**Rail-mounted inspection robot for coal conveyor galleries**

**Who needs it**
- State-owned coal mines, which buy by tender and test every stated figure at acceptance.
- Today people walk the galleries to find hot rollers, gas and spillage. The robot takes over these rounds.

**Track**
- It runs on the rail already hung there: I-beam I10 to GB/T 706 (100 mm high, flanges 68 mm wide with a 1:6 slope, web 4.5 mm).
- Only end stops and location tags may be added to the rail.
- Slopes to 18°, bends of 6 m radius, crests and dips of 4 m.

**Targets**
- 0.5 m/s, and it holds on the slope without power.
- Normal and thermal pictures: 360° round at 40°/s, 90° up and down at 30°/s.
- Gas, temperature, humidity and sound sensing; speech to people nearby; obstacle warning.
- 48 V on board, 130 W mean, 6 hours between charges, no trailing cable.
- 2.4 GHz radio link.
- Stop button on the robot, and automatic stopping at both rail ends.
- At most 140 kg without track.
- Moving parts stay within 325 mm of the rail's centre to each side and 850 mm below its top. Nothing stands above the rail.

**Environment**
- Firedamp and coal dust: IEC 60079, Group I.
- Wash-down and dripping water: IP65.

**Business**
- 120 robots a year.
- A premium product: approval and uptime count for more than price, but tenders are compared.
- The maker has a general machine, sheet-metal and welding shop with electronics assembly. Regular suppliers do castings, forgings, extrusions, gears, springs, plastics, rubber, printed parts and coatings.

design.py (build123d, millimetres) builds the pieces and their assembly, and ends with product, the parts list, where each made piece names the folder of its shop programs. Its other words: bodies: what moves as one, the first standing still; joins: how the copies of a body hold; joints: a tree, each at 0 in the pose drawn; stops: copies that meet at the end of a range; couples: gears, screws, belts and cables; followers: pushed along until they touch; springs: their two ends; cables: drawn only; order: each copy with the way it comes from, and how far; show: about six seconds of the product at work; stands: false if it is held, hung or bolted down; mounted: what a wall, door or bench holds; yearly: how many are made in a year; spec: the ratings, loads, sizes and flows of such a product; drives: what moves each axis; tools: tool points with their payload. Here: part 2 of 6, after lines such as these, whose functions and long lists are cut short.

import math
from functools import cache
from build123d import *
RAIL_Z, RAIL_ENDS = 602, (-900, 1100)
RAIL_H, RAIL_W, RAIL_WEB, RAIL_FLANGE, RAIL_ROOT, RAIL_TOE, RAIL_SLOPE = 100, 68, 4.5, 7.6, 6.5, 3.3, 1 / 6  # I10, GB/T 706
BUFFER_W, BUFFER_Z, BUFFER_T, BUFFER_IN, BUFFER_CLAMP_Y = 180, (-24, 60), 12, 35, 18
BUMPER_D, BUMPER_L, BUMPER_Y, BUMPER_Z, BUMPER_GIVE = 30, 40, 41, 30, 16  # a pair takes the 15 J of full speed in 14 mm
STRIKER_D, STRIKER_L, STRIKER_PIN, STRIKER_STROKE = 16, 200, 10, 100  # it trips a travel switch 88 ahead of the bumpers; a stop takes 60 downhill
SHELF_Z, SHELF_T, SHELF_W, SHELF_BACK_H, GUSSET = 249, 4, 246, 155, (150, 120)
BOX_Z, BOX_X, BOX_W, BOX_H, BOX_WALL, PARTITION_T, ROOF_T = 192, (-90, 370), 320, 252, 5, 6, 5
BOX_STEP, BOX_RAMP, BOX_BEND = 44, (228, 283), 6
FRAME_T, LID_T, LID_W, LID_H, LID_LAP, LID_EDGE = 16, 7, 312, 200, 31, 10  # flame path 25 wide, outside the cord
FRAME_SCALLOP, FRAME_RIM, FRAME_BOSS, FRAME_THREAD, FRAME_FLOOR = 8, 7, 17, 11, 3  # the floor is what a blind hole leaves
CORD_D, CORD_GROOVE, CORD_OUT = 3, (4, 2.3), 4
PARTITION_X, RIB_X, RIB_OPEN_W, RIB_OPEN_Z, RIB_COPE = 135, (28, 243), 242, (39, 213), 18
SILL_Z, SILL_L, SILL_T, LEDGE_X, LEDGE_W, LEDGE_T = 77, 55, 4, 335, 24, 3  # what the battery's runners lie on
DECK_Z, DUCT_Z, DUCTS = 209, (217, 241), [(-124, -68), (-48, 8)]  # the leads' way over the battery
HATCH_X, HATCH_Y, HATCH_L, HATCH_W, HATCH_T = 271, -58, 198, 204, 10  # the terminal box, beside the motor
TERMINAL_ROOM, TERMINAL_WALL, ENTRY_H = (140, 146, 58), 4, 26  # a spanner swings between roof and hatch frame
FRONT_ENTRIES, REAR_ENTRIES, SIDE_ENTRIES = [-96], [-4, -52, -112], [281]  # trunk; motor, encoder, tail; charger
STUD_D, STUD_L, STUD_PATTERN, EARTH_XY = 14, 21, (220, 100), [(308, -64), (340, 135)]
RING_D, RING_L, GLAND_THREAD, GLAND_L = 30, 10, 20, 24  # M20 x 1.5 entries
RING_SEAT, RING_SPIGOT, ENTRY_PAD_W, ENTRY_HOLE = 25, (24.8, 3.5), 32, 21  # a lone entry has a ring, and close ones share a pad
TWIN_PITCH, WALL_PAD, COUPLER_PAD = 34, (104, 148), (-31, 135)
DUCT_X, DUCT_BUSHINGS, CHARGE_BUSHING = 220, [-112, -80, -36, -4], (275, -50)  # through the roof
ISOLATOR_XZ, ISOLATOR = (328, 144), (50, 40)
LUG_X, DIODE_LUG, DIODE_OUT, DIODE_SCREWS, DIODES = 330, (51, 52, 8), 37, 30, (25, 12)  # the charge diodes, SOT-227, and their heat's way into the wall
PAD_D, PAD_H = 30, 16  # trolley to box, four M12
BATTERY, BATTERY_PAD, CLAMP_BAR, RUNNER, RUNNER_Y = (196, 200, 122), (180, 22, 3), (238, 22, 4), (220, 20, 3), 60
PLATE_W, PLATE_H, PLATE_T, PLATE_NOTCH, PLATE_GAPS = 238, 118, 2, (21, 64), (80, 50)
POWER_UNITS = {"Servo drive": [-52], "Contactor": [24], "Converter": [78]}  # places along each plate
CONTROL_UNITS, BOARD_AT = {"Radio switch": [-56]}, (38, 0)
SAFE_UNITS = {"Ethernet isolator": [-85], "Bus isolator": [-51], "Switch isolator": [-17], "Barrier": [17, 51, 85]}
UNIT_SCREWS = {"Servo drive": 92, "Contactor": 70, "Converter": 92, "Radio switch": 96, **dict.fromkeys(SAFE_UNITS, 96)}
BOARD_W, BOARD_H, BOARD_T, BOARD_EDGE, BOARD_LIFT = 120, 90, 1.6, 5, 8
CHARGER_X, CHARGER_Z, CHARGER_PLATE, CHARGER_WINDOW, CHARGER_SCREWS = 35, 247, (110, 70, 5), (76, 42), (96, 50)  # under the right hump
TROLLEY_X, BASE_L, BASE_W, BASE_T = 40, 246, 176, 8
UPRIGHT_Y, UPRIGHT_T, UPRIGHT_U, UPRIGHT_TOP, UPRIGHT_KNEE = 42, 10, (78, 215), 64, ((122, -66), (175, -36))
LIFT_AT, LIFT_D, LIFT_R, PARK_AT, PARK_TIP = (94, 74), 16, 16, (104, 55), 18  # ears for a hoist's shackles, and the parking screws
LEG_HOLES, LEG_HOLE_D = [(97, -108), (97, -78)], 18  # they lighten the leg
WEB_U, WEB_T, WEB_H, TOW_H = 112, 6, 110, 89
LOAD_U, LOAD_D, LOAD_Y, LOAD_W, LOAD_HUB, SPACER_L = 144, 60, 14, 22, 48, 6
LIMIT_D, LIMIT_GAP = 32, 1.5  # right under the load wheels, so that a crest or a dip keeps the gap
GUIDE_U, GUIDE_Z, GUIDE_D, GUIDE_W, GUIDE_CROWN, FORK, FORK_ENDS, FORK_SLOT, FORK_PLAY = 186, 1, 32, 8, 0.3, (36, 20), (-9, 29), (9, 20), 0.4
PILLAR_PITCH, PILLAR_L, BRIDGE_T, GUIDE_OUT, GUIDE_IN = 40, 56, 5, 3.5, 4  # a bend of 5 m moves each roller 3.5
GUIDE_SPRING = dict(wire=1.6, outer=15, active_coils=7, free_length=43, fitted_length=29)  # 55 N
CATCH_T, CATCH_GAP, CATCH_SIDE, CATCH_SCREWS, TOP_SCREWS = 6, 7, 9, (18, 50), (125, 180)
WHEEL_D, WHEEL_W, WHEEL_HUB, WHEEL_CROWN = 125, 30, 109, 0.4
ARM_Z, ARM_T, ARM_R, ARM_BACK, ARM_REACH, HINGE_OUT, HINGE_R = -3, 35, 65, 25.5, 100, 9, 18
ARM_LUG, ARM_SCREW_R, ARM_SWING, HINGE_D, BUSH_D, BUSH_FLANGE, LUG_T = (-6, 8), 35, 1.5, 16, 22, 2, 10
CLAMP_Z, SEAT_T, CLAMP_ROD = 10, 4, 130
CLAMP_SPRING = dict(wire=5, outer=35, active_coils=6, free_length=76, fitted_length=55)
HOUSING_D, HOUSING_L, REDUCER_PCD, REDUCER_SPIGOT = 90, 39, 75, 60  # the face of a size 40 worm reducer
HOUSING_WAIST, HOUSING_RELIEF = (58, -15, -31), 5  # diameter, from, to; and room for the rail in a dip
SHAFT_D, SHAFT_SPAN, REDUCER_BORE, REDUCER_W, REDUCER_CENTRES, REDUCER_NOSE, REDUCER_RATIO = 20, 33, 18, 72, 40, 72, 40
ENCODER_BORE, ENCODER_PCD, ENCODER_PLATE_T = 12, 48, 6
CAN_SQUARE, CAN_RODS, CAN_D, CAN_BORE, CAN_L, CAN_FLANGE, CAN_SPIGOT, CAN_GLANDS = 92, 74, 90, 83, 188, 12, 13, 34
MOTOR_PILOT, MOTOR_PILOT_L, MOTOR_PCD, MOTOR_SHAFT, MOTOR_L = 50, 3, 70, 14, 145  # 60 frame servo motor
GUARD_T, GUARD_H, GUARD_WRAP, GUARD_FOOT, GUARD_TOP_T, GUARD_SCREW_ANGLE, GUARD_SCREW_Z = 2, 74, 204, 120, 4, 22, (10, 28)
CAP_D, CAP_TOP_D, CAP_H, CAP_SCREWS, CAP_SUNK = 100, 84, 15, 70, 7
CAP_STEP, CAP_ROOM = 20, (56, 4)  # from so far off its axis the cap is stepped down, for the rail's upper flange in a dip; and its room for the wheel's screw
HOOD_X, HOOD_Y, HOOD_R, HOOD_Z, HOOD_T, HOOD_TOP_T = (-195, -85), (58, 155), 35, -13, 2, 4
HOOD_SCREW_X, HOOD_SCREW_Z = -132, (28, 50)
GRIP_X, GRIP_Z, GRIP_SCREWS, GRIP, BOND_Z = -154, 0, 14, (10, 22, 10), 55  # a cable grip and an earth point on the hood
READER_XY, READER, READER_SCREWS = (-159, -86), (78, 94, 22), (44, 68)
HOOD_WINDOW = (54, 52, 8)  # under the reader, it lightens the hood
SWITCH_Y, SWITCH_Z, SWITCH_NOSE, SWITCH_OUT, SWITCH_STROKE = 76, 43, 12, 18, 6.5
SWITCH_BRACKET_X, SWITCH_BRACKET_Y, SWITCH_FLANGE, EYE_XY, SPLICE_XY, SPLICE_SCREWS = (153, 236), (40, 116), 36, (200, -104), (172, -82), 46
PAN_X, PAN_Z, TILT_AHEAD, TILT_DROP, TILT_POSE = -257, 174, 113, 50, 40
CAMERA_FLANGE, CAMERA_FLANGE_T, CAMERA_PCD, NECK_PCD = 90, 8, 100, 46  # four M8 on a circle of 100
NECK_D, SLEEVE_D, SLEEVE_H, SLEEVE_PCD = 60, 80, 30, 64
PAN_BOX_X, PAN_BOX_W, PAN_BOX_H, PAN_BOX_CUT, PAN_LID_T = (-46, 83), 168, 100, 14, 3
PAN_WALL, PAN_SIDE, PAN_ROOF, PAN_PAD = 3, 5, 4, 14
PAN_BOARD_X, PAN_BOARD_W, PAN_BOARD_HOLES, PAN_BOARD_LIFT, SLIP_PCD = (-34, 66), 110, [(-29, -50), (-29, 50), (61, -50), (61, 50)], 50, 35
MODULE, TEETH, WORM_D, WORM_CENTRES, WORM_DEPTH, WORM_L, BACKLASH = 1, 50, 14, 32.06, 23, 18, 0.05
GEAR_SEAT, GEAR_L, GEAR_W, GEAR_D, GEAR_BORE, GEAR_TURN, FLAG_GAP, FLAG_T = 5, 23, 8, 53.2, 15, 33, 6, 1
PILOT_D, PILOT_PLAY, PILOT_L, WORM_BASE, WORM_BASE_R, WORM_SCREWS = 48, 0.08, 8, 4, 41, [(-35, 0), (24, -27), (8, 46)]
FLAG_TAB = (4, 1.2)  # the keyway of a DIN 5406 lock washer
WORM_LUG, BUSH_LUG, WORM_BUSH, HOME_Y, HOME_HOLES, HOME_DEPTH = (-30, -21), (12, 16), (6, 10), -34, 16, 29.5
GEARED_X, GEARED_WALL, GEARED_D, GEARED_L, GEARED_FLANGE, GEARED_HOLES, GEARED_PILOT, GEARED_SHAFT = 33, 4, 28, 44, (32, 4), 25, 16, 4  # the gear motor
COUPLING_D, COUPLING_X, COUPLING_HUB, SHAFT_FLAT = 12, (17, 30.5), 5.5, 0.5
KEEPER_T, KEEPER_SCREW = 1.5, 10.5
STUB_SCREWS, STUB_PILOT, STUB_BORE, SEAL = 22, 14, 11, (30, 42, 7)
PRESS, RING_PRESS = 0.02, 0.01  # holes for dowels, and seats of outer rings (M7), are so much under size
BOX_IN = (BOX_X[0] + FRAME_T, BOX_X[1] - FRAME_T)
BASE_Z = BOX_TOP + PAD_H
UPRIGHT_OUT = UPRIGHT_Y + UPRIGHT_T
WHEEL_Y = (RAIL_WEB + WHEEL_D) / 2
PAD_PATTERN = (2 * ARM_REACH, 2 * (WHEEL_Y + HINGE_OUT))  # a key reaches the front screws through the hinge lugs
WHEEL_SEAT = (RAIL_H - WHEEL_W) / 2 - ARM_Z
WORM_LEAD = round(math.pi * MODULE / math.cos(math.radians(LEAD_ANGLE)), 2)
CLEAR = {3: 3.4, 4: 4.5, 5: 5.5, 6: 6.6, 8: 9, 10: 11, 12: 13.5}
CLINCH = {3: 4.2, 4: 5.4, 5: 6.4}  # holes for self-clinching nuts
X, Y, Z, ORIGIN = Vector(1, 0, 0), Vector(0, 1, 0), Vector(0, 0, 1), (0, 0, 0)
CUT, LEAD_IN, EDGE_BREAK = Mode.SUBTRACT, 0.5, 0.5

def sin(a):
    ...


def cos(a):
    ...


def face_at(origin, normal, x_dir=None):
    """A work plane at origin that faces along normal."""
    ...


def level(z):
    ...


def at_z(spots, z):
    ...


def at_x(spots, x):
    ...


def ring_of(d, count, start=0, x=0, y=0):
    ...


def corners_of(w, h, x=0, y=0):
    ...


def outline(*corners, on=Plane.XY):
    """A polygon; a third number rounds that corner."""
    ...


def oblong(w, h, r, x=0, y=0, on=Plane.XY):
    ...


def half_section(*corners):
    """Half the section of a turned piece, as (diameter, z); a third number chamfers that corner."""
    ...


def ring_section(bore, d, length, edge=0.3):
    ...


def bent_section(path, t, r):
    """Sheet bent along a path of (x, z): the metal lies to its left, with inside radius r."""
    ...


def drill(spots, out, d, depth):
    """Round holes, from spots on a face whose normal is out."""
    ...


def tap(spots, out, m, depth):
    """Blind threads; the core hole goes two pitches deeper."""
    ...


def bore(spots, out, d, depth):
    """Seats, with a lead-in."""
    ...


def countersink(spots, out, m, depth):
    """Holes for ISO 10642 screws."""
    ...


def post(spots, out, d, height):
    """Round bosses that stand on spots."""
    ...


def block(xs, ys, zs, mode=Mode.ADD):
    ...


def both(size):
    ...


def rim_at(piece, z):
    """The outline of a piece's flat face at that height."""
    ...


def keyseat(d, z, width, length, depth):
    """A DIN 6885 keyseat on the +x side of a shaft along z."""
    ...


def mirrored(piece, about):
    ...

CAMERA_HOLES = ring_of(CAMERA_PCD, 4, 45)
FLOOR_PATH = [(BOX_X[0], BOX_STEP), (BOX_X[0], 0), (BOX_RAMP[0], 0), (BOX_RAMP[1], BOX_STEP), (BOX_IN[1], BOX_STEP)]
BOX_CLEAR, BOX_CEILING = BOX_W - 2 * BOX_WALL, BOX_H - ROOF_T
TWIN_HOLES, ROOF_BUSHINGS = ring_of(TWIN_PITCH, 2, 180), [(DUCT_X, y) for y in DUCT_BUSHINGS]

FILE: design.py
WALL_BUSHINGS, COUPLERS = ring_of(TWIN_PITCH, 2, 270, *WALL_PAD), ring_of(TWIN_PITCH, 2, 180, *COUPLER_PAD)


def lid_holes(w, h):
    """M8 screws round a lid, 60 to 80 apart."""
    w, h = w - 2 * LID_EDGE, h - 2 * LID_EDGE
    across_w, across_h = math.ceil(w / 80), math.ceil(h / 80)
    return [(w * (i / across_w - 0.5), h * (j / across_h - 0.5)) for i in range(across_w + 1) for j in range(across_h + 1) if i in (0, across_w) or j in (0, across_h)]


def lid_opening(w, h, grow=0, z=0):
    return oblong(w - 2 * (LID_LAP - grow), h - 2 * (LID_LAP - grow), 12 + grow, on=level(z))


def side_plate(outside):
    """Its edges are broken on the face at z = outside."""
    top, outer = BOX_CEILING, BOX_BEND + BOX_WALL
    with BuildPart() as side:
        extrude(outline(FLOOR_PATH[0], (*FLOOR_PATH[1], outer), (*FLOOR_PATH[2], outer), (*FLOOR_PATH[3], BOX_BEND), FLOOR_PATH[4], (BOX_IN[1], top), (BOX_IN[0], top), (BOX_IN[0], BOX_STEP)), BOX_WALL, dir=Z)
        chamfer(rim_at(side.part, outside), EDGE_BREAK)
    return side.part


def make_box_side():
    return side_plate(BOX_WALL)


def make_isolator_side():
    with BuildPart() as side:
        add(side_plate(0))
        drill([(*ISOLATOR_XZ, 0)], -Z, RING_SEAT, BOX_WALL)
    return side.part


def make_box_floor():
    with BuildPart() as floor:
        extrude(bent_section(FLOOR_PATH, BOX_WALL, BOX_BEND), BOX_CLEAR / 2, both=True)
    return floor.part


def make_box_roof():
    with BuildPart() as roof:
        block(BOX_IN, both(BOX_W), (0, ROOF_T))
        chamfer(rim_at(roof.part, ROOF_T), EDGE_BREAK)
        drill(at_z(ROOF_BUSHINGS + COUPLERS, 0), -Z, ENTRY_HOLE, ROOF_T)
        drill([(*CHARGE_BUSHING, 0)], -Z, RING_SEAT, ROOF_T)
    return roof.part


def make_partition():
    """Between battery and electronics; its windows open into the duct over the deck"""
    with BuildPart() as wall:
        block(both(BOX_CLEAR), (BOX_WALL, BOX_CEILING), (0, PARTITION_T))
        drill(at_z(WALL_BUSHINGS, 0), -Z, ENTRY_HOLE, PARTITION_T)
        for left, right in DUCTS:
            extrude(oblong(right - left, DUCT_Z[1] - DUCT_Z[0], 8, (left + right) / 2, sum(DUCT_Z) / 2), PARTITION_T, mode=CUT)
    return wall.part


def box_rib(foot, low, high):
    """A ring of plate inside the walls"""
    with BuildPart() as rib:
        block(both(BOX_CLEAR), (foot, BOX_CEILING), (0, BOX_WALL))
        extrude(oblong(RIB_OPEN_W, high - low, 12, 0, (low + high) / 2), BOX_WALL, mode=CUT)
    return rib.part


def make_front_rib():
    """Its coped corners pass the seams, and leads."""
    with BuildPart() as rib:
        add(box_rib(BOX_WALL, *RIB_OPEN_Z))
        drill([(y, z, 0) for y in both(BOX_CLEAR) for z in (BOX_WALL, BOX_CEILING)], -Z, 2 * RIB_COPE, BOX_WALL)
    return rib.part


def make_rear_rib():
    """Its top shuts the duct; under it the floor's bends are stiff enough."""
    return box_rib(BOX_STEP, SILL_Z, DECK_Z)


def make_partition_rib():
    with BuildPart() as rib:
        block((0, SILL_L), both(BOX_CLEAR), (0, SILL_T))
    return rib.part


def make_deck():
    """It parts the duct under the terminal box from the battery"""
    with BuildPart() as deck:
        block((PARTITION_X + PARTITION_T, RIB_X[1]), both(BOX_CLEAR), (0, BOX_WALL))
    return deck.part


def make_battery_ledge():
    with BuildPart() as ledge:
        block(both(LEDGE_W), both(BOX_CLEAR), (0, LEDGE_T))
    return ledge.part


def frame_scallops():
    """What is milled from an end frame's back, inside its rim and between the screws' bosses."""
    with BuildSketch() as plan:
        RectangleRounded(BOX_W - 2 * FRAME_RIM, BOX_H - BOX_STEP - 2 * FRAME_RIM, FRAME_BOSS / 2)
        with Locations(*lid_holes(LID_W, LID_H)):
            Circle(FRAME_BOSS / 2, mode=CUT)
        offset(amount=-6.5)
        offset(amount=6.5)
    return plan.sketch


def make_end_frame():
    with BuildPart() as frame:
        block(both(BOX_W), both(BOX_H - BOX_STEP), (0, FRAME_T))
        extrude(lid_opening(LID_W, LID_H), FRAME_T, mode=CUT)
        extrude(frame_scallops(), FRAME_SCALLOP, dir=Z, mode=CUT)
        drill(at_z(lid_holes(LID_W, LID_H), FRAME_T), Z, 8, FRAME_THREAD)
        drill(at_z(lid_holes(LID_W, LID_H), FRAME_T), Z, 6.8, FRAME_T - FRAME_FLOOR)
    return frame.part


TERMINAL_PATH = [(-TERMINAL_ROOM[0] / 2 - TERMINAL_WALL, TERMINAL_ROOM[1] / 2), (TERMINAL_ROOM[0] / 2, TERMINAL_ROOM[1] / 2), (TERMINAL_ROOM[0] / 2, -TERMINAL_ROOM[1] / 2)]
REAR_WALL_HOLES = [((TERMINAL_ROOM[0] / 2 + TERMINAL_WALL, -ENTRY_H, y - HATCH_Y), X) for y in REAR_ENTRIES] + [((x - HATCH_X, -ENTRY_H, TERMINAL_ROOM[1] / 2 + TERMINAL_WALL), Z) for x in SIDE_ENTRIES]
FRONT_WALL_HOLES = [((TERMINAL_ROOM[0] / 2 + TERMINAL_WALL, -ENTRY_H, HATCH_Y - y), X) for y in FRONT_ENTRIES]


def terminal_wall(holes):
    """An angle, two of which make the terminal box; -y is the height over the roof"""
    with BuildPart() as wall:
        extrude(bent_section(TERMINAL_PATH, TERMINAL_WALL, TERMINAL_WALL), TERMINAL_ROOM[2], dir=-Y)
        for centre, out in holes:
            drill([centre], out, RING_SEAT, TERMINAL_WALL)
    return wall.part


def make_terminal_wall_front():
    return terminal_wall(FRONT_WALL_HOLES)


def make_terminal_wall_rear():
    return terminal_wall(REAR_WALL_HOLES)


def make_hatch_frame():
    """Its threads lie outside the walls, so they may go through."""
    with BuildPart() as frame:
        extrude(oblong(HATCH_L, HATCH_W, 8), HATCH_T)
        extrude(lid_opening(HATCH_L, HATCH_W), HATCH_T, mode=CUT)
        drill(at_z(lid_holes(HATCH_L, HATCH_W), HATCH_T), Z, 8, HATCH_T)
    return frame.part


def lid(w, h):
    """Its joint face lies on z = 0, with a groove for the sealing cord inside the flame path."""
    width, depth = CORD_GROOVE
    with BuildPart() as plate:
        extrude(oblong(w, h, 8), LID_T)
        chamfer(rim_at(plate.part, LID_T), EDGE_BREAK)
        with BuildSketch() as groove:
            add(lid_opening(w, h, CORD_OUT + width / 2))
            add(lid_opening(w, h, CORD_OUT - width / 2), mode=CUT)
        extrude(groove.sketch, depth, mode=CUT)
        drill(at_z(lid_holes(w, h), LID_T), Z, CLEAR[8], LID_T)
    return plate.part


def make_end_lid():
    return lid(LID_W, LID_H)


def make_hatch_lid():
    return lid(HATCH_L, HATCH_W)


def make_stud():
    """Welded on, so that no screw pierces a flameproof wall"""
    with BuildPart() as stud:
        revolve(half_section((0, 0), (STUD_D, 0, 0.5), (STUD_D, STUD_L, 0.5), (0, STUD_L)), Axis.Z)
        tap([(0, 0, STUD_L)], Z, 6, 12)
    return stud.part


def make_trolley_pad():
    with BuildPart() as pad:
        revolve(half_section((12, 0), (PAD_D, 0, 1), (PAD_D, PAD_H, 1), (12, PAD_H)), Axis.Z)
    return pad.part


def make_bushing_ring():
    """Its spigot centres it in the wall. It is welded all round while that wall is loose, and tapped afterwards"""
    d, length = RING_SPIGOT
    with BuildPart() as ring:
        revolve(half_section((GLAND_THREAD, -length), (d, -length, 0.5), (d, 0), (RING_D, 0), (RING_D, RING_L, 1), (GLAND_THREAD, RING_L)), Axis.Z)
    return ring.part


DUCT_HOLES = [(y, 0) for y in DUCT_BUSHINGS]


def entry_pad(holes):
    """For a row of entries along x. It is welded all round while its wall is loose, and drilled and tapped afterwards"""
    with BuildPart() as pad:
        with BuildSketch():
            SlotCenterPoint(((holes[0][0] + holes[-1][0]) / 2, 0), holes[0], ENTRY_PAD_W)
        extrude(amount=RING_L)
        drill(at_z(holes, 0), -Z, GLAND_THREAD, RING_L)
    return pad.part


def make_twin_pad():
    return entry_pad(TWIN_HOLES)


def make_duct_pad():
    return entry_pad(DUCT_HOLES)


DIODE_HOLES = ring_of(DIODE_SCREWS, 2, 90)


def make_diode_lug():
    """Welded to the side wall, which takes the diodes' 4.4 W at 15 K over the air. Their screws face the rear lid"""
    length, width, t = DIODE_LUG
    with BuildPart() as lug:
        extrude(outline((-DIODE_OUT, -width / 2), (length - DIODE_OUT, -width / 2, 5), (length - DIODE_OUT, width / 2, 5), (-DIODE_OUT, width / 2)), t, dir=Z)
        drill(at_z(DIODE_HOLES, 0), -Z, 4, t)
    return lug.part


def make_charger_plate():
    w, h, t = CHARGER_PLATE
    with BuildPart() as plate:
        extrude(oblong(w, h, 6), t)
        extrude(oblong(*CHARGER_WINDOW, 6), t, mode=CUT)
        drill(at_z(corners_of(*CHARGER_SCREWS), 0), -Z, 4, t)
    return plate.part


def make_battery_bar():
    length, width, t = CLAMP_BAR
    with BuildPart() as bar:
        extrude(oblong(length, width, 5), t)
        drill(at_z(ring_of(STUD_PATTERN[0], 2), 0), -Z, CLEAR[6], t)
    return bar.part


def make_battery_pad():
    length, width, t = BATTERY_PAD
    with BuildPart() as pad:
        extrude(oblong(length, width, 4), t)
    return pad.part


def make_battery_runner():
    length, width, t = RUNNER
    with BuildPart() as runner:
        extrude(oblong(length, width, 4), t)
    return runner.part


POWER_HOLES, CONTROL_HOLES, SAFE_HOLES = [[hole for name, xs in units.items() for x in xs for hole in ring_of(UNIT_SCREWS[name], 2, 90, x)] for units in (POWER_UNITS, CONTROL_UNITS, SAFE_UNITS)]
BOARD_HOLES = corners_of(BOARD_W - 2 * BOARD_EDGE, BOARD_H - 2 * BOARD_EDGE)
BOARD_POSTS = corners_of(BOARD_W - 2 * BOARD_EDGE, BOARD_H - 2 * BOARD_EDGE, *BOARD_AT)


def board_plate(nuts, standoffs=()):
    with BuildPart() as plate:
        extrude(oblong(PLATE_W, PLATE_H, 6), PLATE_T)
        for side in (-1, 1):  # the leads' ways
            extrude(oblong(2 * PLATE_NOTCH[0], PLATE_NOTCH[1], 6, side * PLATE_W / 2), PLATE_T, mode=CUT)
        drill(at_z(corners_of(*STUD_PATTERN), 0), -Z, CLEAR[6], PLATE_T)
        drill(at_z(nuts, 0), -Z, CLINCH[4], PLATE_T)
        if standoffs:
            drill(at_z(standoffs, 0), -Z, CLINCH[3], PLATE_T)
    return plate.part


def make_power_plate():
    return board_plate(POWER_HOLES)


def make_control_plate():
    return board_plate(CONTROL_HOLES, BOARD_POSTS)


def make_safe_plate():
    return board_plate(SAFE_HOLES)


def make_control_board():
    with BuildPart() as board:
        extrude(oblong(BOARD_W, BOARD_H, 3), BOARD_T)
        drill(at_z(BOARD_HOLES, 0), -Z, 3.2, BOARD_T)
    return board.part


# ======== Rail and buffers
def flange_top(y):
    """The height of the lower flange's sloping face, y from the web's middle."""
    return RAIL_FLANGE + ((RAIL_W + RAIL_WEB) / 4 - y) * RAIL_SLOPE


def make_rail():
    toe, root = flange_top(RAIL_W / 2), flange_top(RAIL_WEB / 2)
    half = [(RAIL_W / 2, 0, 0), (RAIL_W / 2, toe, RAIL_TOE), (RAIL_WEB / 2, root, RAIL_ROOT)]
    half += [(y, RAIL_H - z, r) for y, z, r in half[::-1]]
    with BuildPart() as rail:
        extrude(outline(*half, *[(-y, z, r) for y, z, r in half[::-1]], on=Plane.YZ), RAIL_ENDS[1] - RAIL_ENDS[0], dir=X)
    return rail.part


BUMPERS, STRIKER_HOLES = ring_of(2 * BUMPER_Y, 2, 0, 0, BUMPER_Z), ring_of(2 * SWITCH_Y, 2, 0, 0, SWITCH_Z)
BUFFER_CLAMPS = [(s * BUFFER_CLAMP_Y, BUFFER_Z[0], BUFFER_T / 2) for s in (-1, 1)]


def make_buffer_plate():
    """It hooks over the lower flange, and two bolts from below draw it down"""
    side, (low, high) = RAIL_W / 2 + 1.5, BUFFER_Z
    half = [(BUFFER_W / 2, 28, 8), (BUFFER_W / 2, high, 8), (11, high, 3), (11, flange_top(11), 2), (side, flange_top(side), 0), (side, -1.5, 0)]
    with BuildPart() as plate:
        extrude(outline((54, low, 8), *half, *[(-y, z, r) for y, z, r in half[::-1]], (-54, low, 8)), BUFFER_T, dir=Z)
        drill(at_z(BUMPERS, 0), -Z, 8, BUFFER_T)
        drill(at_z(STRIKER_HOLES, 0), -Z, STRIKER_D, BUFFER_T)
        drill(BUFFER_CLAMPS, -Y, 8, -low)
    return plate.part


# ======== Trolley frame: four equal uprights on a base, tied by two webs. It takes bends of 5 m radius in plan, and crests and dips of 3 m
# The guide rollers stand outside the load wheels, so their stops bound how near the web comes to the axles. In a bend they steer against 50 N m of scrub, with 270 N at most
LOAD_Z = flange_top(LOAD_Y + LOAD_W / 2) + LOAD_D / 2
LIMIT_Z = -LIMIT_D / 2 - LIMIT_GAP
GUIDE_Y = (RAIL_W + GUIDE_D) / 2 - 0.2  # the spring flattens the tyre so far
PILLARS = ring_of(PILLAR_PITCH, 2, 90)
CATCH_HOLES = [(UPRIGHT_Y + UPRIGHT_T / 2, z) for z in CATCH_SCREWS]


def make_trolley_base():
    with BuildPart() as base:
        extrude(oblong(BASE_L, BASE_W, 12), BASE_T)
        extrude(oblong(160, 148, 20), BASE_T, mode=CUT)
        drill(at_z(corners_of(*PAD_PATTERN), 0), -Z, CLEAR[12], BASE_T)
    return base.part


def make_upright():
    """x is u, y the height over the rail's underside; the plate's middle lies on z = 0."""
    (inner, outer), (knee, chin), foot, face = UPRIGHT_U, UPRIGHT_KNEE, BASE_Z + BASE_T - RAIL_Z, UPRIGHT_T / 2
    ear, peak = LIFT_AT[0] + LIFT_R, LIFT_AT[1] + LIFT_R
    with BuildPart() as upright:
        extrude(outline((inner, foot), (knee[0], foot), (*knee, 20), (*chin, 20), (outer, chin[1], 10), (outer, UPRIGHT_TOP, 5), (ear, UPRIGHT_TOP, 2), (ear, peak, 15), (inner, peak, 15)), face, both=True)
        with Locations((GUIDE_U, GUIDE_Z)):
            Box(FORK[0] + 2 * FORK_PLAY, FORK[1] + 2 * FORK_PLAY, UPRIGHT_T, mode=CUT)
        drill([(LOAD_U, LOAD_Z, face), (LOAD_U, LIMIT_Z, face)], Z, 12, UPRIGHT_T)
        drill(at_z(ring_of(PILLAR_PITCH, 2, 90, GUIDE_U, GUIDE_Z), face), Z, 6, UPRIGHT_T)
        drill([(ARM_REACH, CLAMP_Z, face), (*PARK_AT, face)], Z, 10, UPRIGHT_T)
        drill([(*LIFT_AT, face)], Z, LIFT_D, UPRIGHT_T)
        drill(at_z(LEG_HOLES, face), Z, LEG_HOLE_D, UPRIGHT_T)
        tap([(outer, z, 0) for z in CATCH_SCREWS], X, 6, 12)
        tap([(u, UPRIGHT_TOP, 0) for u in TOP_SCREWS], Y, 5, 10)
    return upright.part


def make_cross_web():
    with BuildPart() as web:
        block(both(2 * UPRIGHT_Y), (0, WEB_H), both(WEB_T))
        extrude(oblong(54, 58, 16, 0, 41), WEB_T / 2, both=True, mode=CUT)
        drill([(0, TOW_H, WEB_T / 2)], Z, CLEAR[10], WEB_T)
    return web.part


def make_hinge_lug():
    """The origin is the pin's axis."""
    foot = UPRIGHT_OUT - WHEEL_Y - HINGE_OUT
    with BuildPart() as lug:
        with BuildSketch():
            Circle(HINGE_D)
            with Locations((0, foot / 2)):
                Rectangle(2 * HINGE_D, -foot)
            Circle(HINGE_D / 2, mode=CUT)
        extrude(amount=LUG_T)
    return lug.part


def make_fall_catch():
    """It reaches over the flange, pushes lumps off it, and takes the buffer's blow. x is the distance from the web."""
    edge, back, top = RAIL_W / 2 + CATCH_SIDE, UPRIGHT_OUT + 5, CATCH_SCREWS[1] + 10
    with BuildPart() as catch:
        extrude(outline((edge, 0, 2), (back, 0, 4), (back, top, 4), (30, top, 8), (12, 34, 6), (12, flange_top(12) + CATCH_GAP, 3), (edge, flange_top(edge) + CATCH_GAP, 2)), CATCH_T / 2, both=True)
        drill(at_z(CATCH_HOLES, CATCH_T / 2), Z, CLEAR[6], CATCH_T)
    return catch.part


# ======== Load wheels: z runs outward from the wheel's inner face
def make_load_hub():
    """For two 6001 bearings."""
    seat = 28 - RING_PRESS
    with BuildPart() as hub:
        revolve(half_section((seat, 0, 0.5), (LOAD_HUB, 0), (LOAD_HUB, LOAD_W), (seat, LOAD_W, 0.5), (seat, LOAD_W - 8), (24, LOAD_W - 8), (24, 8), (seat, 8)), Axis.Z)
    return hub.part


def make_load_tyre():
    """Its cone matches the flange's slope."""
    taper = LOAD_W * RAIL_SLOPE
    with BuildPart() as tyre:
        revolve(half_section((LOAD_HUB, 0), (LOAD_D - taper, 0, 1), (LOAD_D + taper, LOAD_W), (LOAD_HUB, LOAD_W)), Axis.Z)
    return tyre.part


def make_load_axle():
    head = UPRIGHT_OUT - LOAD_Y
    with BuildPart() as axle:
        revolve(half_section((0, -6), (10, -6, 0.7), (10, 0), (8.4, 0), (8.4, 2), (11.98, 2, 0.5), (11.98, head), (20, head), (20, head + 8, 1), (0, head + 8)), Axis.Z)  # M10 x 1
        for side in (-1, 1):
            block((side * 8.5, side * 11), both(20), (head + 2, head + 8), CUT)
    return axle.part


def make_axle_spacer():
    with BuildPart() as spacer:
        revolve(ring_section(12.1, 16, SPACER_L), Axis.Z)
    return spacer.part


# ======== Guide rollers: z runs outward from the roller's axis, which lies along y
BRIDGE_AT = UPRIGHT_OUT + PILLAR_L - GUIDE_Y


def make_guide_fork():
    with BuildPart() as fork:
        block(both(FORK[0]), both(FORK[1]), FORK_ENDS)
        block(both(FORK[0]), both(FORK_SLOT[0]), (FORK_ENDS[0], FORK_SLOT[1]), CUT)
        drill([(0, FORK[1] / 2, 0)], Y, 8 - PRESS, FORK[1])
        drill([(0, 0, FORK_ENDS[1])], Z, 6, FORK_ENDS[1] - FORK_SLOT[1])
    return fork.part


def make_guide_rod():
    """Its shoulder and its nut are the fork's two stops."""
    back, shoulder, nut = FORK_ENDS[1], BRIDGE_AT - GUIDE_OUT, BRIDGE_AT + BRIDGE_T + GUIDE_IN
    with BuildPart() as rod:
        revolve(half_section((0, back - 8.5), (6, back - 8.5, 0.6), (6, back - 2), (4.6, back - 2), (4.6, back), (10, back, 0.3), (10, shoulder, 0.3), (8, shoulder), (8, nut + 11, 0.8), (0, nut + 11)), Axis.Z)
    return rod.part


def make_guide_pillar():
    with BuildPart() as pillar:
        revolve(half_section((CLEAR[6], 0), (12, 0, 0.5), (12, PILLAR_L, 0.5), (CLEAR[6], PILLAR_L)), Axis.Z)
    return pillar.part


def make_guide_bridge():
    with BuildPart() as bridge:
        extrude(oblong(22, PILLAR_PITCH + 18, 8), BRIDGE_T)
        drill(at_z(PILLARS, 0), -Z, CLEAR[6], BRIDGE_T)
        drill([ORIGIN], -Z, 8.4, BRIDGE_T)
    return bridge.part


def coil(spring):
    with BuildPart() as tube:
        post([ORIGIN], Z, spring["outer"], spring["fitted_length"])
        drill([ORIGIN], -Z, spring["outer"] - 2 * spring["wire"], spring["fitted_length"])
    return tube.part


def make_guide_spring():
    return coil(GUIDE_SPRING)


def make_clamp_spring():
    return coil(CLAMP_SPRING)


# ======== Clamp arms: the origin lies on the wheel's axis, in the arm's underside; y points away from the rail
HINGE_AT = (-ARM_REACH, HINGE_OUT)
ARM_NECK = (-72, HINGE_OUT)
ARM_HOLES = ring_of(2 * ARM_SCREW_R, 4)[:3]
ARM_WINDOWS = [[(s * x, y, 6.5) for x, y in ((10, 28), (32, 10), (58, 9), (50, 32), (30, 48))] for s in (-1, 1)]
GUARD_WAYS = [Vector(s * sin(GUARD_SCREW_ANGLE), cos(GUARD_SCREW_ANGLE)) for s in (-1, 1)]
BEARING_TOP = ARM_T - 3
LOWER_BEARING = BEARING_TOP - 28 - SHAFT_SPAN


@cache
def make_drive_arm():
    with BuildPart() as arm:
        with BuildSketch() as plan:
            Circle(ARM_R)
            split(bisect_by=Plane.XZ.offset(ARM_BACK), keep=Keep.BOTTOM)
            with Locations(HINGE_AT):
                Circle(HINGE_R)
            with Locations((-ARM_REACH / 2, HINGE_OUT)):
                Rectangle(ARM_REACH, 2 * HINGE_R)
            with Locations((ARM_REACH / 2 + 9, sum(ARM_LUG) / 2)):
                RectangleRounded(ARM_REACH + 18, ARM_LUG[1] - ARM_LUG[0], 3)
            fillet(plan.vertices().filter_by(lambda v: abs(math.hypot(v.X, v.Y) - ARM_R) < 0.01), 8.5)
        extrude(amount=ARM_T)
        chamfer(rim_at(arm.part, 0) + rim_at(arm.part, ARM_T), EDGE_BREAK)
        bore([ORIGIN], -Z, 47 - RING_PRESS, BEARING_TOP)  # 6204
        drill([ORIGIN], -Z, 41, ARM_T)
        bore([(*HINGE_AT, 0)], -Z, BUSH_D, ARM_T)
        bore([(*HINGE_AT, ARM_T)], Z, BUSH_D, ARM_T)
        drill([(*ARM_NECK, 0)], -Z, 16, ARM_T)
        for window in ARM_WINDOWS:
            extrude(outline(*window), ARM_T, dir=Z, mode=CUT)
        drill(at_z(ARM_HOLES, ARM_T), Z, CLEAR[8], ARM_T)
        drill(at_z(ARM_HOLES, ARM_T), Z, 15, 9)
        drill([(ARM_REACH, ARM_LUG[1], CLAMP_Z - ARM_Z)], Y, 13, ARM_LUG[1] - ARM_LUG[0])
        for way in GUARD_WAYS:
            tap([way * ARM_R + Z * z for z in GUARD_SCREW_Z], way, 6, 10)
    return arm.part


def make_idler_arm():
    return mirrored(make_drive_arm(), Plane.XZ)


def make_hinge_bush():
    inside, seat = HINGE_D + 0.05, BUSH_D + 0.04
    with BuildPart() as bush:
        revolve(half_section((inside, -15, 0.4), (seat, -15, 0.6), (seat, 0), (30, 0), (30, BUSH_FLANGE, 0.3), (inside, BUSH_FLANGE, 0.4)), Axis.Z)
    return bush.part


LUG_Z = (-BUSH_FLANGE - 0.1 - LUG_T, ARM_T + BUSH_FLANGE + 0.7)  # room for the welded lugs to stray
HINGE_GROOVE = LUG_Z[0] - 0.6


def make_hinge_pin():
    d, top, groove = HINGE_D - 0.03, LUG_Z[1] + LUG_T, HINGE_GROOVE
    with BuildPart() as pin:
        revolve(half_section((0, groove - 5), (d, groove - 5, 1), (d, groove - 1.35), (12, groove - 1.35), (12, groove), (d, groove), (d, top), (22, top), (22, top + 4, 0.5), (0, top + 4)), Axis.Z)
    return pin.part


def make_spring_seat():
    spigot = CLAMP_SPRING["outer"] - 2 * CLAMP_SPRING["wire"] - 1
    with BuildPart() as seat:
        revolve(half_section((12, 0), (CLAMP_SPRING["outer"] + 1, 0, 0.5), (CLAMP_SPRING["outer"] + 1, SEAT_T, 0.5), (spigot, SEAT_T), (spigot, SEAT_T + 6, 1), (12, SEAT_T + 6)), Axis.Z)
    return seat.part


REDUCER_HOLES = ring_of(REDUCER_PCD, 4, 45)
REDUCER_SEAT = -HOUSING_WAIST[2]

def make_bearing_housing():
    """Its spigot holds the upper bearing in the arm; the lower one sits in it"""
    top, seat, (waist, high, low) = BEARING_TOP - 14, LOWER_BEARING + 14, HOUSING_WAIST
    with BuildPart() as housing:
        revolve(half_section((REDUCER_SPIGOT, -HOUSING_L, 0.5), (HOUSING_D, -HOUSING_L, 1), (HOUSING_D, low), (waist, low), (waist, high), (HOUSING_D, high), (HOUSING_D, 0, 1),
                             (46.94, 0), (46.94, top, 0.6), (40, top), (40, seat), (47 - RING_PRESS, seat), (47 - RING_PRESS, 3 - HOUSING_L, 0.6), (REDUCER_SPIGOT, 3 - HOUSING_L)), Axis.Z)
        block(both(HOUSING_D), (-HOUSING_D, -ARM_BACK), (-HOUSING_RELIEF, 0), CUT)
        drill(at_z(ARM_HOLES, 0), Z, 8, -high)
        drill(at_z(REDUCER_HOLES, 0), Z, CLEAR[6], HOUSING_L)
        drill(at_z(REDUCER_HOLES, 0), Z, 11, -high)
    return housing.part


def make_bearing_sleeve():
    with BuildPart() as sleeve:
        revolve(ring_section(SHAFT_D + 0.1, 26, SHAFT_SPAN), Axis.Z)
    return sleeve.part


WHEEL_KEY_Z, REDUCER_Z = WHEEL_SEAT + WHEEL_W / 2 - 0.5, -HOUSING_L - REDUCER_W / 2


def wheel_shaft(tail, end):
    """Bearing seats 20 k6, and M20 x 1 for the KM4 nut"""
    top, seat, nut = WHEEL_SEAT + WHEEL_W - 1, SHAFT_D + 0.01, LOWER_BEARING - 7
    with BuildPart() as shaft:
        revolve(half_section((0, end), (tail - 0.02, end, 1), (tail - 0.02, nut), (SHAFT_D, nut, 0.6), (SHAFT_D, LOWER_BEARING), (18.4, LOWER_BEARING), (18.4, LOWER_BEARING + 2), (seat, LOWER_BEARING + 2),
                             (seat, BEARING_TOP), (27, BEARING_TOP), (27, WHEEL_SEAT), (SHAFT_D - 0.02, WHEEL_SEAT), (SHAFT_D - 0.02, top, 1), (0, top)), Axis.Z)
        tap([(0, 0, top)], Z, 8, 15)
        keyseat(SHAFT_D, WHEEL_KEY_Z, 6, 22, 3.5)
    return shaft.part


def make_drive_shaft():
    with BuildPart() as shaft:
        add(wheel_shaft(REDUCER_BORE, REDUCER_Z - 30))
        keyseat(REDUCER_BORE, REDUCER_Z, 6, 40, 3.5)
    return shaft.part


def make_idler_shaft():
    return wheel_shaft(ENCODER_BORE, -HOUSING_L - ENCODER_PLATE_T - 50)


WHEEL_RECESS = (36, WHEEL_HUB - 8, 26)


def make_wheel_hub():
    boss, rim, depth = WHEEL_RECESS
    with BuildPart() as hub:
        revolve(half_section((SHAFT_D, 0, 0.5), (boss, 0), (boss, depth), (rim, depth), (rim, 0), (WHEEL_HUB, 0), (WHEEL_HUB, WHEEL_W), (SHAFT_D, WHEEL_W, 0.5)), Axis.Z)
        block((0, SHAFT_D / 2 + 2.8), both(6), (0, WHEEL_W), CUT)
    return hub.part


def make_wheel_tyre():
    edge = WHEEL_D / 2 - WHEEL_CROWN
    with BuildPart() as tyre:
        with BuildSketch(Plane.XZ):
            with BuildLine():
                Polyline((edge, 0), (WHEEL_HUB / 2, 0), (WHEEL_HUB / 2, WHEEL_W), (edge, WHEEL_W))
                ThreePointArc((edge, WHEEL_W), (WHEEL_D / 2, WHEEL_W / 2), (edge, 0))
            make_face()
        revolve(axis=Axis.Z)
    return tyre.part


def make_wheel_washer():
    with BuildPart() as washer:
        post([ORIGIN], Z, 32, 4)
        drill([ORIGIN], -Z, CLEAR[8], 4)
    return washer.part


ENCODER_HOLES = ring_of(ENCODER_PCD, 3)


def make_encoder_plate():
    with BuildPart() as plate:
        post([ORIGIN], Z, HOUSING_D, ENCODER_PLATE_T)
        drill([ORIGIN], -Z, 34, ENCODER_PLATE_T)
        drill(at_z(REDUCER_HOLES, 0), -Z, 6, ENCODER_PLATE_T)
        countersink(at_z(ENCODER_HOLES, ENCODER_PLATE_T), Z, 3, ENCODER_PLATE_T)
    return plate.part


# ======== Flameproof can round the servo motor, with greased joints: z runs from the reducer toward the tail
ROD_HOLES, MOTOR_HOLES, CAN_ENTRIES = corners_of(CAN_RODS, CAN_RODS), ring_of(MOTOR_PCD, 4, 45), ring_of(CAN_GLANDS, 2)
MOTOR_FACE = CAN_FLANGE + CAN_SPIGOT


def can_end():
    with BuildPart() as end:
        extrude(oblong(CAN_SQUARE, CAN_SQUARE, 9), CAN_FLANGE)
        post([ORIGIN], Z, CAN_BORE - 0.1, MOTOR_FACE)
        chamfer(end.faces().sort_by(Axis.Z)[-1].edges(), 0.5)
        drill(at_z(ROD_HOLES, 0), -Z, CLEAR[6], CAN_FLANGE)
    return end.part


def make_motor_shield():
    """Its pilot centres it on the reducer. The long, close bore round the shaft is a flame path."""
    with BuildPart() as shield:
        add(can_end())
        post([ORIGIN], -Z, MOTOR_PILOT - PILOT_PLAY, MOTOR_PILOT_L)
        bore([(0, 0, MOTOR_FACE)], Z, MOTOR_PILOT, MOTOR_PILOT_L + 0.5)
        drill([(0, 0, MOTOR_FACE)], Z, MOTOR_SHAFT + 0.3, MOTOR_FACE + MOTOR_PILOT_L)
        tap(at_z(MOTOR_HOLES, MOTOR_FACE), Z, 5, 10)
    return shield.part


def make_motor_cap():
    with BuildPart() as cap:
        add(can_end())
        chamfer(rim_at(cap.part, 0) + rim_at(cap.part, CAN_FLANGE), EDGE_BREAK)
        drill([(0, 0, MOTOR_FACE)], Z, CAN_BORE - 10, MOTOR_FACE - 10)
        drill(at_z(CAN_ENTRIES, 0), -Z, GLAND_THREAD, 10)
    return cap.part


def make_motor_can():
    seat, inside = CAN_SPIGOT + 2, CAN_D - 8
    with BuildPart() as can:
        revolve(half_section((CAN_BORE, 0, 0.5), (CAN_D, 0, 0.5), (CAN_D, CAN_L, 0.5), (CAN_BORE, CAN_L, 0.5), (CAN_BORE, CAN_L - seat), (inside, CAN_L - seat), (inside, seat), (CAN_BORE, seat)), Axis.Z)
    return can.part


# ======== Wheel guards, reader hood and switch bracket
GUARD_STEP = ARM_T + 2
CAP_HOLES = ring_of(CAP_SCREWS, 4, 45)


def make_guard_skirt():
    """Rolled sheet; its narrow foot is screwed to the arm's rim."""
    with BuildPart() as skirt:
        for wrap, low, high in ((GUARD_WRAP, GUARD_STEP, GUARD_H), (GUARD_FOOT, 0, GUARD_STEP)):
            start = face_at(ORIGIN, Vector(cos(wrap / 2), -sin(wrap / 2)), Vector(sin(wrap / 2), cos(wrap / 2)))
            revolve(outline((ARM_R, low), (ARM_R + GUARD_T, low), (ARM_R + GUARD_T, high), (ARM_R, high), on=start), Axis.Z, wrap)
        for way in GUARD_WAYS:
            drill([way * (ARM_R + GUARD_T + 1) + Z * z for z in GUARD_SCREW_Z], way, CLEAR[6], GUARD_T + 2)
    return skirt.part


def make_guard_top():
    with BuildPart() as top:
        with BuildSketch():
            Circle(ARM_R + GUARD_T)
            split(bisect_by=Plane.XZ.offset(CAP_D / 2 + 1), keep=Keep.BOTTOM)
        extrude(amount=GUARD_TOP_T)
        drill([ORIGIN], -Z, 50, GUARD_TOP_T)
        drill(at_z(CAP_HOLES, 0), -Z, 4, GUARD_TOP_T)
    return top.part


def make_guard_cap():
    room, depth = CAP_ROOM
    with BuildPart() as cap:
        revolve(half_section((0, depth), (room, depth), (room, 0), (CAP_D, 0), (CAP_D, 2), (CAP_TOP_D, 7), (CAP_TOP_D, CAP_H, 1.5), (0, CAP_H)), Axis.Z)
        block(both(CAP_D), (-CAP_D, -CAP_STEP), (CAP_H - CAP_SUNK, CAP_H), CUT)
        drill(at_z(CAP_HOLES, CAP_H), Z, CLEAR[4], CAP_H)
        drill(at_z(CAP_HOLES, CAP_H), Z, 8, CAP_SUNK)
    return cap.part


HOOD_PATH = [(HOOD_X[0], -HOOD_Y[0]), (HOOD_X[0], -HOOD_Y[1]), (HOOD_X[1], -HOOD_Y[1]), (HOOD_X[1], HOOD_R + 2 - HOOD_Y[1])]
TOP_HOLES = [[(TROLLEY_X + end * u, -UPRIGHT_Y - UPRIGHT_T / 2) for u in TOP_SCREWS] for end in (-1, 1)]
READER_HOLES = corners_of(*READER_SCREWS, READER_XY[0] - 3, READER_XY[1] - 4)[:3]
SPLICE_HOLES = ring_of(SPLICE_SCREWS, 2, 90, *SPLICE_XY)
SKIRT_SCREWS = [(HOOD_SCREW_X, z) for z in HOOD_SCREW_Z] + ring_of(GRIP_SCREWS, 2, 90, GRIP_X, GRIP_Z) + [(GRIP_X, BOND_Z)]


def make_hood_skirt():
    """z is the robot's y, and -y its height over the rail's underside."""
    with BuildPart() as skirt:
        extrude(bent_section(HOOD_PATH, HOOD_T, HOOD_R - HOOD_T).moved(Pos(0, -HOOD_Z, 0)), UPRIGHT_TOP - HOOD_Z, dir=-Y)
        drill([(HOOD_X[0], -SWITCH_Z, -SWITCH_Y)], -X, 18.5, HOOD_T)
        drill([(x, -z, -HOOD_Y[1]) for x, z in SKIRT_SCREWS], -Z, CLEAR[4], HOOD_T)
    return skirt.part


def make_hood_top():
    inner, (front, back) = 3 - UPRIGHT_Y, HOOD_X
    with BuildPart() as top:
        extrude(outline((front, inner, 3), (front, -HOOD_Y[1], HOOD_R), (back, -HOOD_Y[1], HOOD_R), (back, -66, 5), (back + 9, -57, 5), (back + 9, inner, 3)), HOOD_TOP_T, dir=Z)
        countersink(at_z(TOP_HOLES[0], HOOD_TOP_T), Z, 5, HOOD_TOP_T)
        drill(at_z(READER_HOLES, 0), -Z, 4, HOOD_TOP_T)
        extrude(oblong(*HOOD_WINDOW, READER_XY[0], READER_XY[1] - 4), HOOD_TOP_T, mode=CUT)
    return top.part


SWITCH_PATH = [(SWITCH_BRACKET_X[0], 0), (SWITCH_BRACKET_X[1] - HOOD_TOP_T, 0), (SWITCH_BRACKET_X[1] - HOOD_TOP_T, -SWITCH_FLANGE)]


def make_switch_bracket():
    """z = 0 is the upright's top edge."""
    (front, back), (inner, outer) = SWITCH_BRACKET_X, SWITCH_BRACKET_Y
    with BuildPart() as bracket:
        extrude(bent_section(SWITCH_PATH, HOOD_TOP_T, HOOD_TOP_T).moved(Pos(0, 20 - SWITCH_Y, 0)), 40, dir=-Y)
        block((front, back - 2 * HOOD_TOP_T), (-outer, -inner), (0, HOOD_TOP_T))
        drill(at_z(TOP_HOLES[1], 0), -Z, CLEAR[5], HOOD_TOP_T)
        drill(at_z(SPLICE_HOLES, 0), -Z, 4, HOOD_TOP_T)
        drill([(*EYE_XY, 0)], -Z, CLEAR[6], HOOD_TOP_T)
        drill([(back, -SWITCH_Y, SWITCH_Z - UPRIGHT_TOP)], X, 18.5, HOOD_TOP_T)
    return bracket.part


# ======== The worm drive of pan and tilt: z runs from the pads into the housing, the worm lies along x
FLAG_Z = GEAR_SEAT + GEAR_L + FLAG_GAP
SHAFT_END = FLAG_Z + FLAG_T + 7
GEAR_KEY_Z = GEAR_SEAT + GEAR_L / 2
GEARED_SCREWS = corners_of(GEARED_HOLES, GEARED_HOLES, WORM_CENTRES, WORM_DEPTH)
HOME_SCREWS = ring_of(HOME_HOLES, 2, 0, 0, HOME_Y)
KEEPER_HOLES = [(WORM_CENTRES + s * KEEPER_SCREW, WORM_DEPTH - s * KEEPER_SCREW) for s in (-1, 1)]
COUPLING_SCREWS = (COUPLING_X[0] + COUPLING_HUB / 2, COUPLING_X[1] - COUPLING_HUB / 2)
WORM_TOWERS = [(WORM_LUG, 14), (BUSH_LUG, 7), ((GEARED_X - GEARED_WALL, GEARED_X), GEARED_FLANGE[0] / 2)]  # from, to, and how far round the worm's axis


def make_worm_bracket():
    """The worm runs in a ball bearing and a bush, whose seats are bored in one line; the motor only turns it."""
    with BuildPart() as bracket:
        with BuildSketch() as plan:
            Circle(WORM_BASE_R)
            split(bisect_by=Plane.YZ.offset(GEARED_X), keep=Keep.BOTTOM)
            Polygon((WORM_LUG[0], 0), (GEARED_X, 0), (GEARED_X, WORM_CENTRES + 19), (-10, WORM_CENTRES + 19), (WORM_LUG[0], WORM_CENTRES + 15), align=None)
            fillet(plan.vertices().sort_by_distance((WORM_LUG[0], 28, 0))[0], 7)
        extrude(amount=WORM_BASE)
        for xs, reach in WORM_TOWERS:
            block(xs, (WORM_CENTRES - reach, WORM_CENTRES + reach), (0, WORM_DEPTH + reach))
        block(both(HOME_HOLES + 8), (HOME_Y - 4, HOME_Y + 4), (0, HOME_DEPTH))
        bore([ORIGIN], -Z, PILOT_D, WORM_BASE)
        drill(at_z(WORM_SCREWS, 0), -Z, CLEAR[4], WORM_BASE)
        tap(at_z(HOME_SCREWS, HOME_DEPTH), Z, 3, 7)
        drill([(GEARED_X, WORM_CENTRES, WORM_DEPTH)], X, GEARED_PILOT, GEARED_WALL)
        drill(at_x(GEARED_SCREWS, GEARED_X), X, 3, GEARED_WALL)
        bore([(WORM_LUG[0], WORM_CENTRES, WORM_DEPTH)], -X, 22 - RING_PRESS, 7)  # 608
        drill([(WORM_LUG[0], WORM_CENTRES, WORM_DEPTH)], -X, 19, WORM_LUG[1] - WORM_LUG[0])
        drill([(BUSH_LUG[0], WORM_CENTRES, WORM_DEPTH)], -X, WORM_BUSH[1], BUSH_LUG[1] - BUSH_LUG[0])
        drill(at_x(KEEPER_HOLES, WORM_LUG[0]), -X, 3, WORM_LUG[1] - WORM_LUG[0])
    return bracket.part


def make_bearing_keeper():
    """It holds the worm's bearing in its seat against the thrust."""
    pitch = 2 * math.hypot(KEEPER_SCREW, KEEPER_SCREW)
    with BuildPart() as keeper:
        with BuildSketch():
            Circle(13.5)
            SlotCenterToCenter(pitch, 7)
            Circle(9, mode=CUT)
        extrude(amount=KEEPER_T)
        drill(at_z(ring_of(pitch, 2), 0), -Z, CLEAR[3], KEEPER_T)
    return keeper.part


WORM_TIP, WORM_ROOT, WORM_NECK = WORM_D + 2 * MODULE, WORM_D - 2.5 * MODULE, WORM_D - 3 * MODULE


def worm_blank():
    """Both ends of the thread are bevelled to below its root, so that it runs out without a fin."""
    journal, neck, end, half = WORM_LUG[0], BUSH_LUG[1] + 0.5, COUPLING_X[0] + COUPLING_HUB - 0.5, WORM_L / 2
    running, plug, bevel = WORM_BUSH[0] - 0.03, GEARED_SHAFT - 0.02, (WORM_TIP - WORM_NECK) / 2
    with BuildPart() as blank:
        revolve(half_section((0, journal - 7), (6, journal - 7, 0.6), (6, journal - 0.5), (4.6, journal - 0.5), (4.6, journal + 1), (8, journal + 1, 0.3), (8, journal + 7), (WORM_NECK, journal + 7),
                             (WORM_NECK, -half), (WORM_TIP, bevel - half), (WORM_TIP, half, bevel), (running, half), (running, neck, 0.3), (plug, neck), (plug, end, 0.3), (0, end)), Axis.Z)
    return blank.part


@cache
def make_worm():
    """One start, right hand; at 4 degrees of lead it locks itself. Its end, with a flat, goes into the coupling."""
    gap = lambda r: WORM_LEAD / 4 + (r - WORM_D / 2) * math.tan(math.radians(20))
    root, tip = WORM_ROOT / 2, WORM_TIP / 2 + 0.3
    groove = outline((root, -gap(root)), (tip, -gap(tip)), (tip, gap(tip)), (root, gap(root)), on=Plane.XZ)
    turn = Solid.sweep(groove.face(), Wire([Edge.make_helix(WORM_LEAD, WORM_LEAD, WORM_D / 2)]), is_frenet=True)
    with BuildPart() as worm:
        add(worm_blank())
        for k in range(-4, 4):
            add(turn.moved(Pos(0, 0, k * WORM_LEAD)), mode=CUT)
        block((GEARED_SHAFT / 2 - SHAFT_FLAT, GEARED_SHAFT), both(GEARED_SHAFT), COUPLING_X, CUT)
    return worm.part


def make_flag_spacer():
    with BuildPart() as spacer:
        revolve(ring_section(GEAR_BORE + 0.1, 24, FLAG_GAP), Axis.Z)
    return spacer.part


def make_home_flag():
    """Half of it shades the optical switch, which so tells on which side home lies."""
    with BuildPart() as flag:
        with BuildSketch():
            Circle(22)
            split(bisect_by=Plane.YZ, keep=Keep.TOP)
            Circle(14)
            Circle(GEAR_BORE / 2 + 0.15, mode=CUT)
            with Locations((GEAR_BORE / 2, 0)):
                Rectangle(2 * FLAG_TAB[1] - 0.4, FLAG_TAB[0] - 0.3)
        extrude(amount=FLAG_T)
    return flag.part


def gear_keyways():
    """For the wheel's key and the flag's tab."""
    keyseat(GEAR_BORE, GEAR_KEY_Z, 5, 16, 3)
    keyseat(GEAR_BORE, SHAFT_END, FLAG_TAB[0], 2 * (SHAFT_END - FLAG_Z + 3), FLAG_TAB[1])


def gear_end():
    """The corners of a shaft from its bearing seat on: the wheel's seat, and M15 x 1 for a KM2 nut."""
    nut, seat = FLAG_Z + FLAG_T, GEAR_BORE - 0.02
    return [(20.01, GEAR_SEAT - 0.3, 0.5), (seat, GEAR_SEAT - 0.3), (seat, nut - 2.5), (13.4, nut - 2.5), (13.4, nut - 0.5), (GEAR_BORE, nut - 0.5), (GEAR_BORE, SHAFT_END, 0.7)]


# ======== Pan axis. Spindle, sleeve and housing hang from above: their z points down, from the pads
PAN_TOP = -PAN_PAD
SLEEVE_TOP = PAN_TOP - SLEEVE_H
NECK_TOP = PAN_TOP - (SHELF_Z - CAMERA_FLANGE_T - PAN_Z)
PAN_BEARINGS = (SLEEVE_TOP + 10, GEAR_SEAT - 7)
NECK_HOLES, SLEEVE_HOLES, SLIP_HOLES = ring_of(NECK_PCD, 4), ring_of(SLEEVE_PCD, 4, 22.5), ring_of(SLIP_PCD, 3)


def make_camera_flange():
    with BuildPart() as flange:
        extrude(oblong(CAMERA_FLANGE, CAMERA_FLANGE, 9), CAMERA_FLANGE_T)
        drill([ORIGIN], -Z, 28, CAMERA_FLANGE_T)
        drill(at_z(CAMERA_HOLES, 0), -Z, 8, CAMERA_FLANGE_T)
        countersink(at_z(NECK_HOLES, CAMERA_FLANGE_T), Z, 6, CAMERA_FLANGE_T)
    return flange.part


def make_pan_spindle():
    """Fixed and hollow; the slip ring's rotor sits in its lower end."""
    land = SLEEVE_TOP + SEAL[2] + 1
    with BuildPart() as spindle:
        revolve(half_section((20, NECK_TOP - 4, 0.5), (27.8, NECK_TOP - 4, 0.7), (27.8, NECK_TOP), (NECK_D, NECK_TOP, 0.5), (NECK_D, SLEEVE_TOP - 2, 1), (SEAL[0], SLEEVE_TOP - 2), (SEAL[0], land, 1),
                             (23.5, land), (23.5, PAN_BEARINGS[0]), (20.01, PAN_BEARINGS[0]), *gear_end(), (8, SHAFT_END), (8, SHAFT_END - 7), (7, SHAFT_END - 7), (7, SLEEVE_TOP - 6), (20, SLEEVE_TOP - 6)), Axis.Z)
        tap(at_z(NECK_HOLES, NECK_TOP), -Z, 6, 14)
        gear_keyways()
    return spindle.part


def make_pan_sleeve():
    """For two 6804 bearings and the lip seal."""
    (upper, lower), seat = PAN_BEARINGS, 32 - RING_PRESS
    with BuildPart() as sleeve:
        revolve(half_section((SEAL[1], SLEEVE_TOP, 0.6), (SLEEVE_D, SLEEVE_TOP, 6), (SLEEVE_D, PAN_TOP, 0.5), (PILOT_D - 0.04, PAN_TOP), (PILOT_D - 0.04, PILOT_L, 0.8), (seat, PILOT_L, 0.5), (seat, lower),
                             (28, lower), (28, upper + 7), (seat, upper + 7), (seat, SLEEVE_TOP + SEAL[2], 0.5), (SEAL[1], SLEEVE_TOP + SEAL[2])), Axis.Z)
        tap(at_z(SLEEVE_HOLES, PAN_TOP), Z, 5, 10)
    return sleeve.part


def make_pan_spacer():
    with BuildPart() as spacer:
        revolve(ring_section(20.1, 23.5, PAN_BEARINGS[1] - PAN_BEARINGS[0] - 7), Axis.Z)
    return spacer.part


PAN_RIM = PAN_TOP + PAN_BOX_H
PAN_POSTS = [(y, -x) for x, y in WORM_SCREWS]
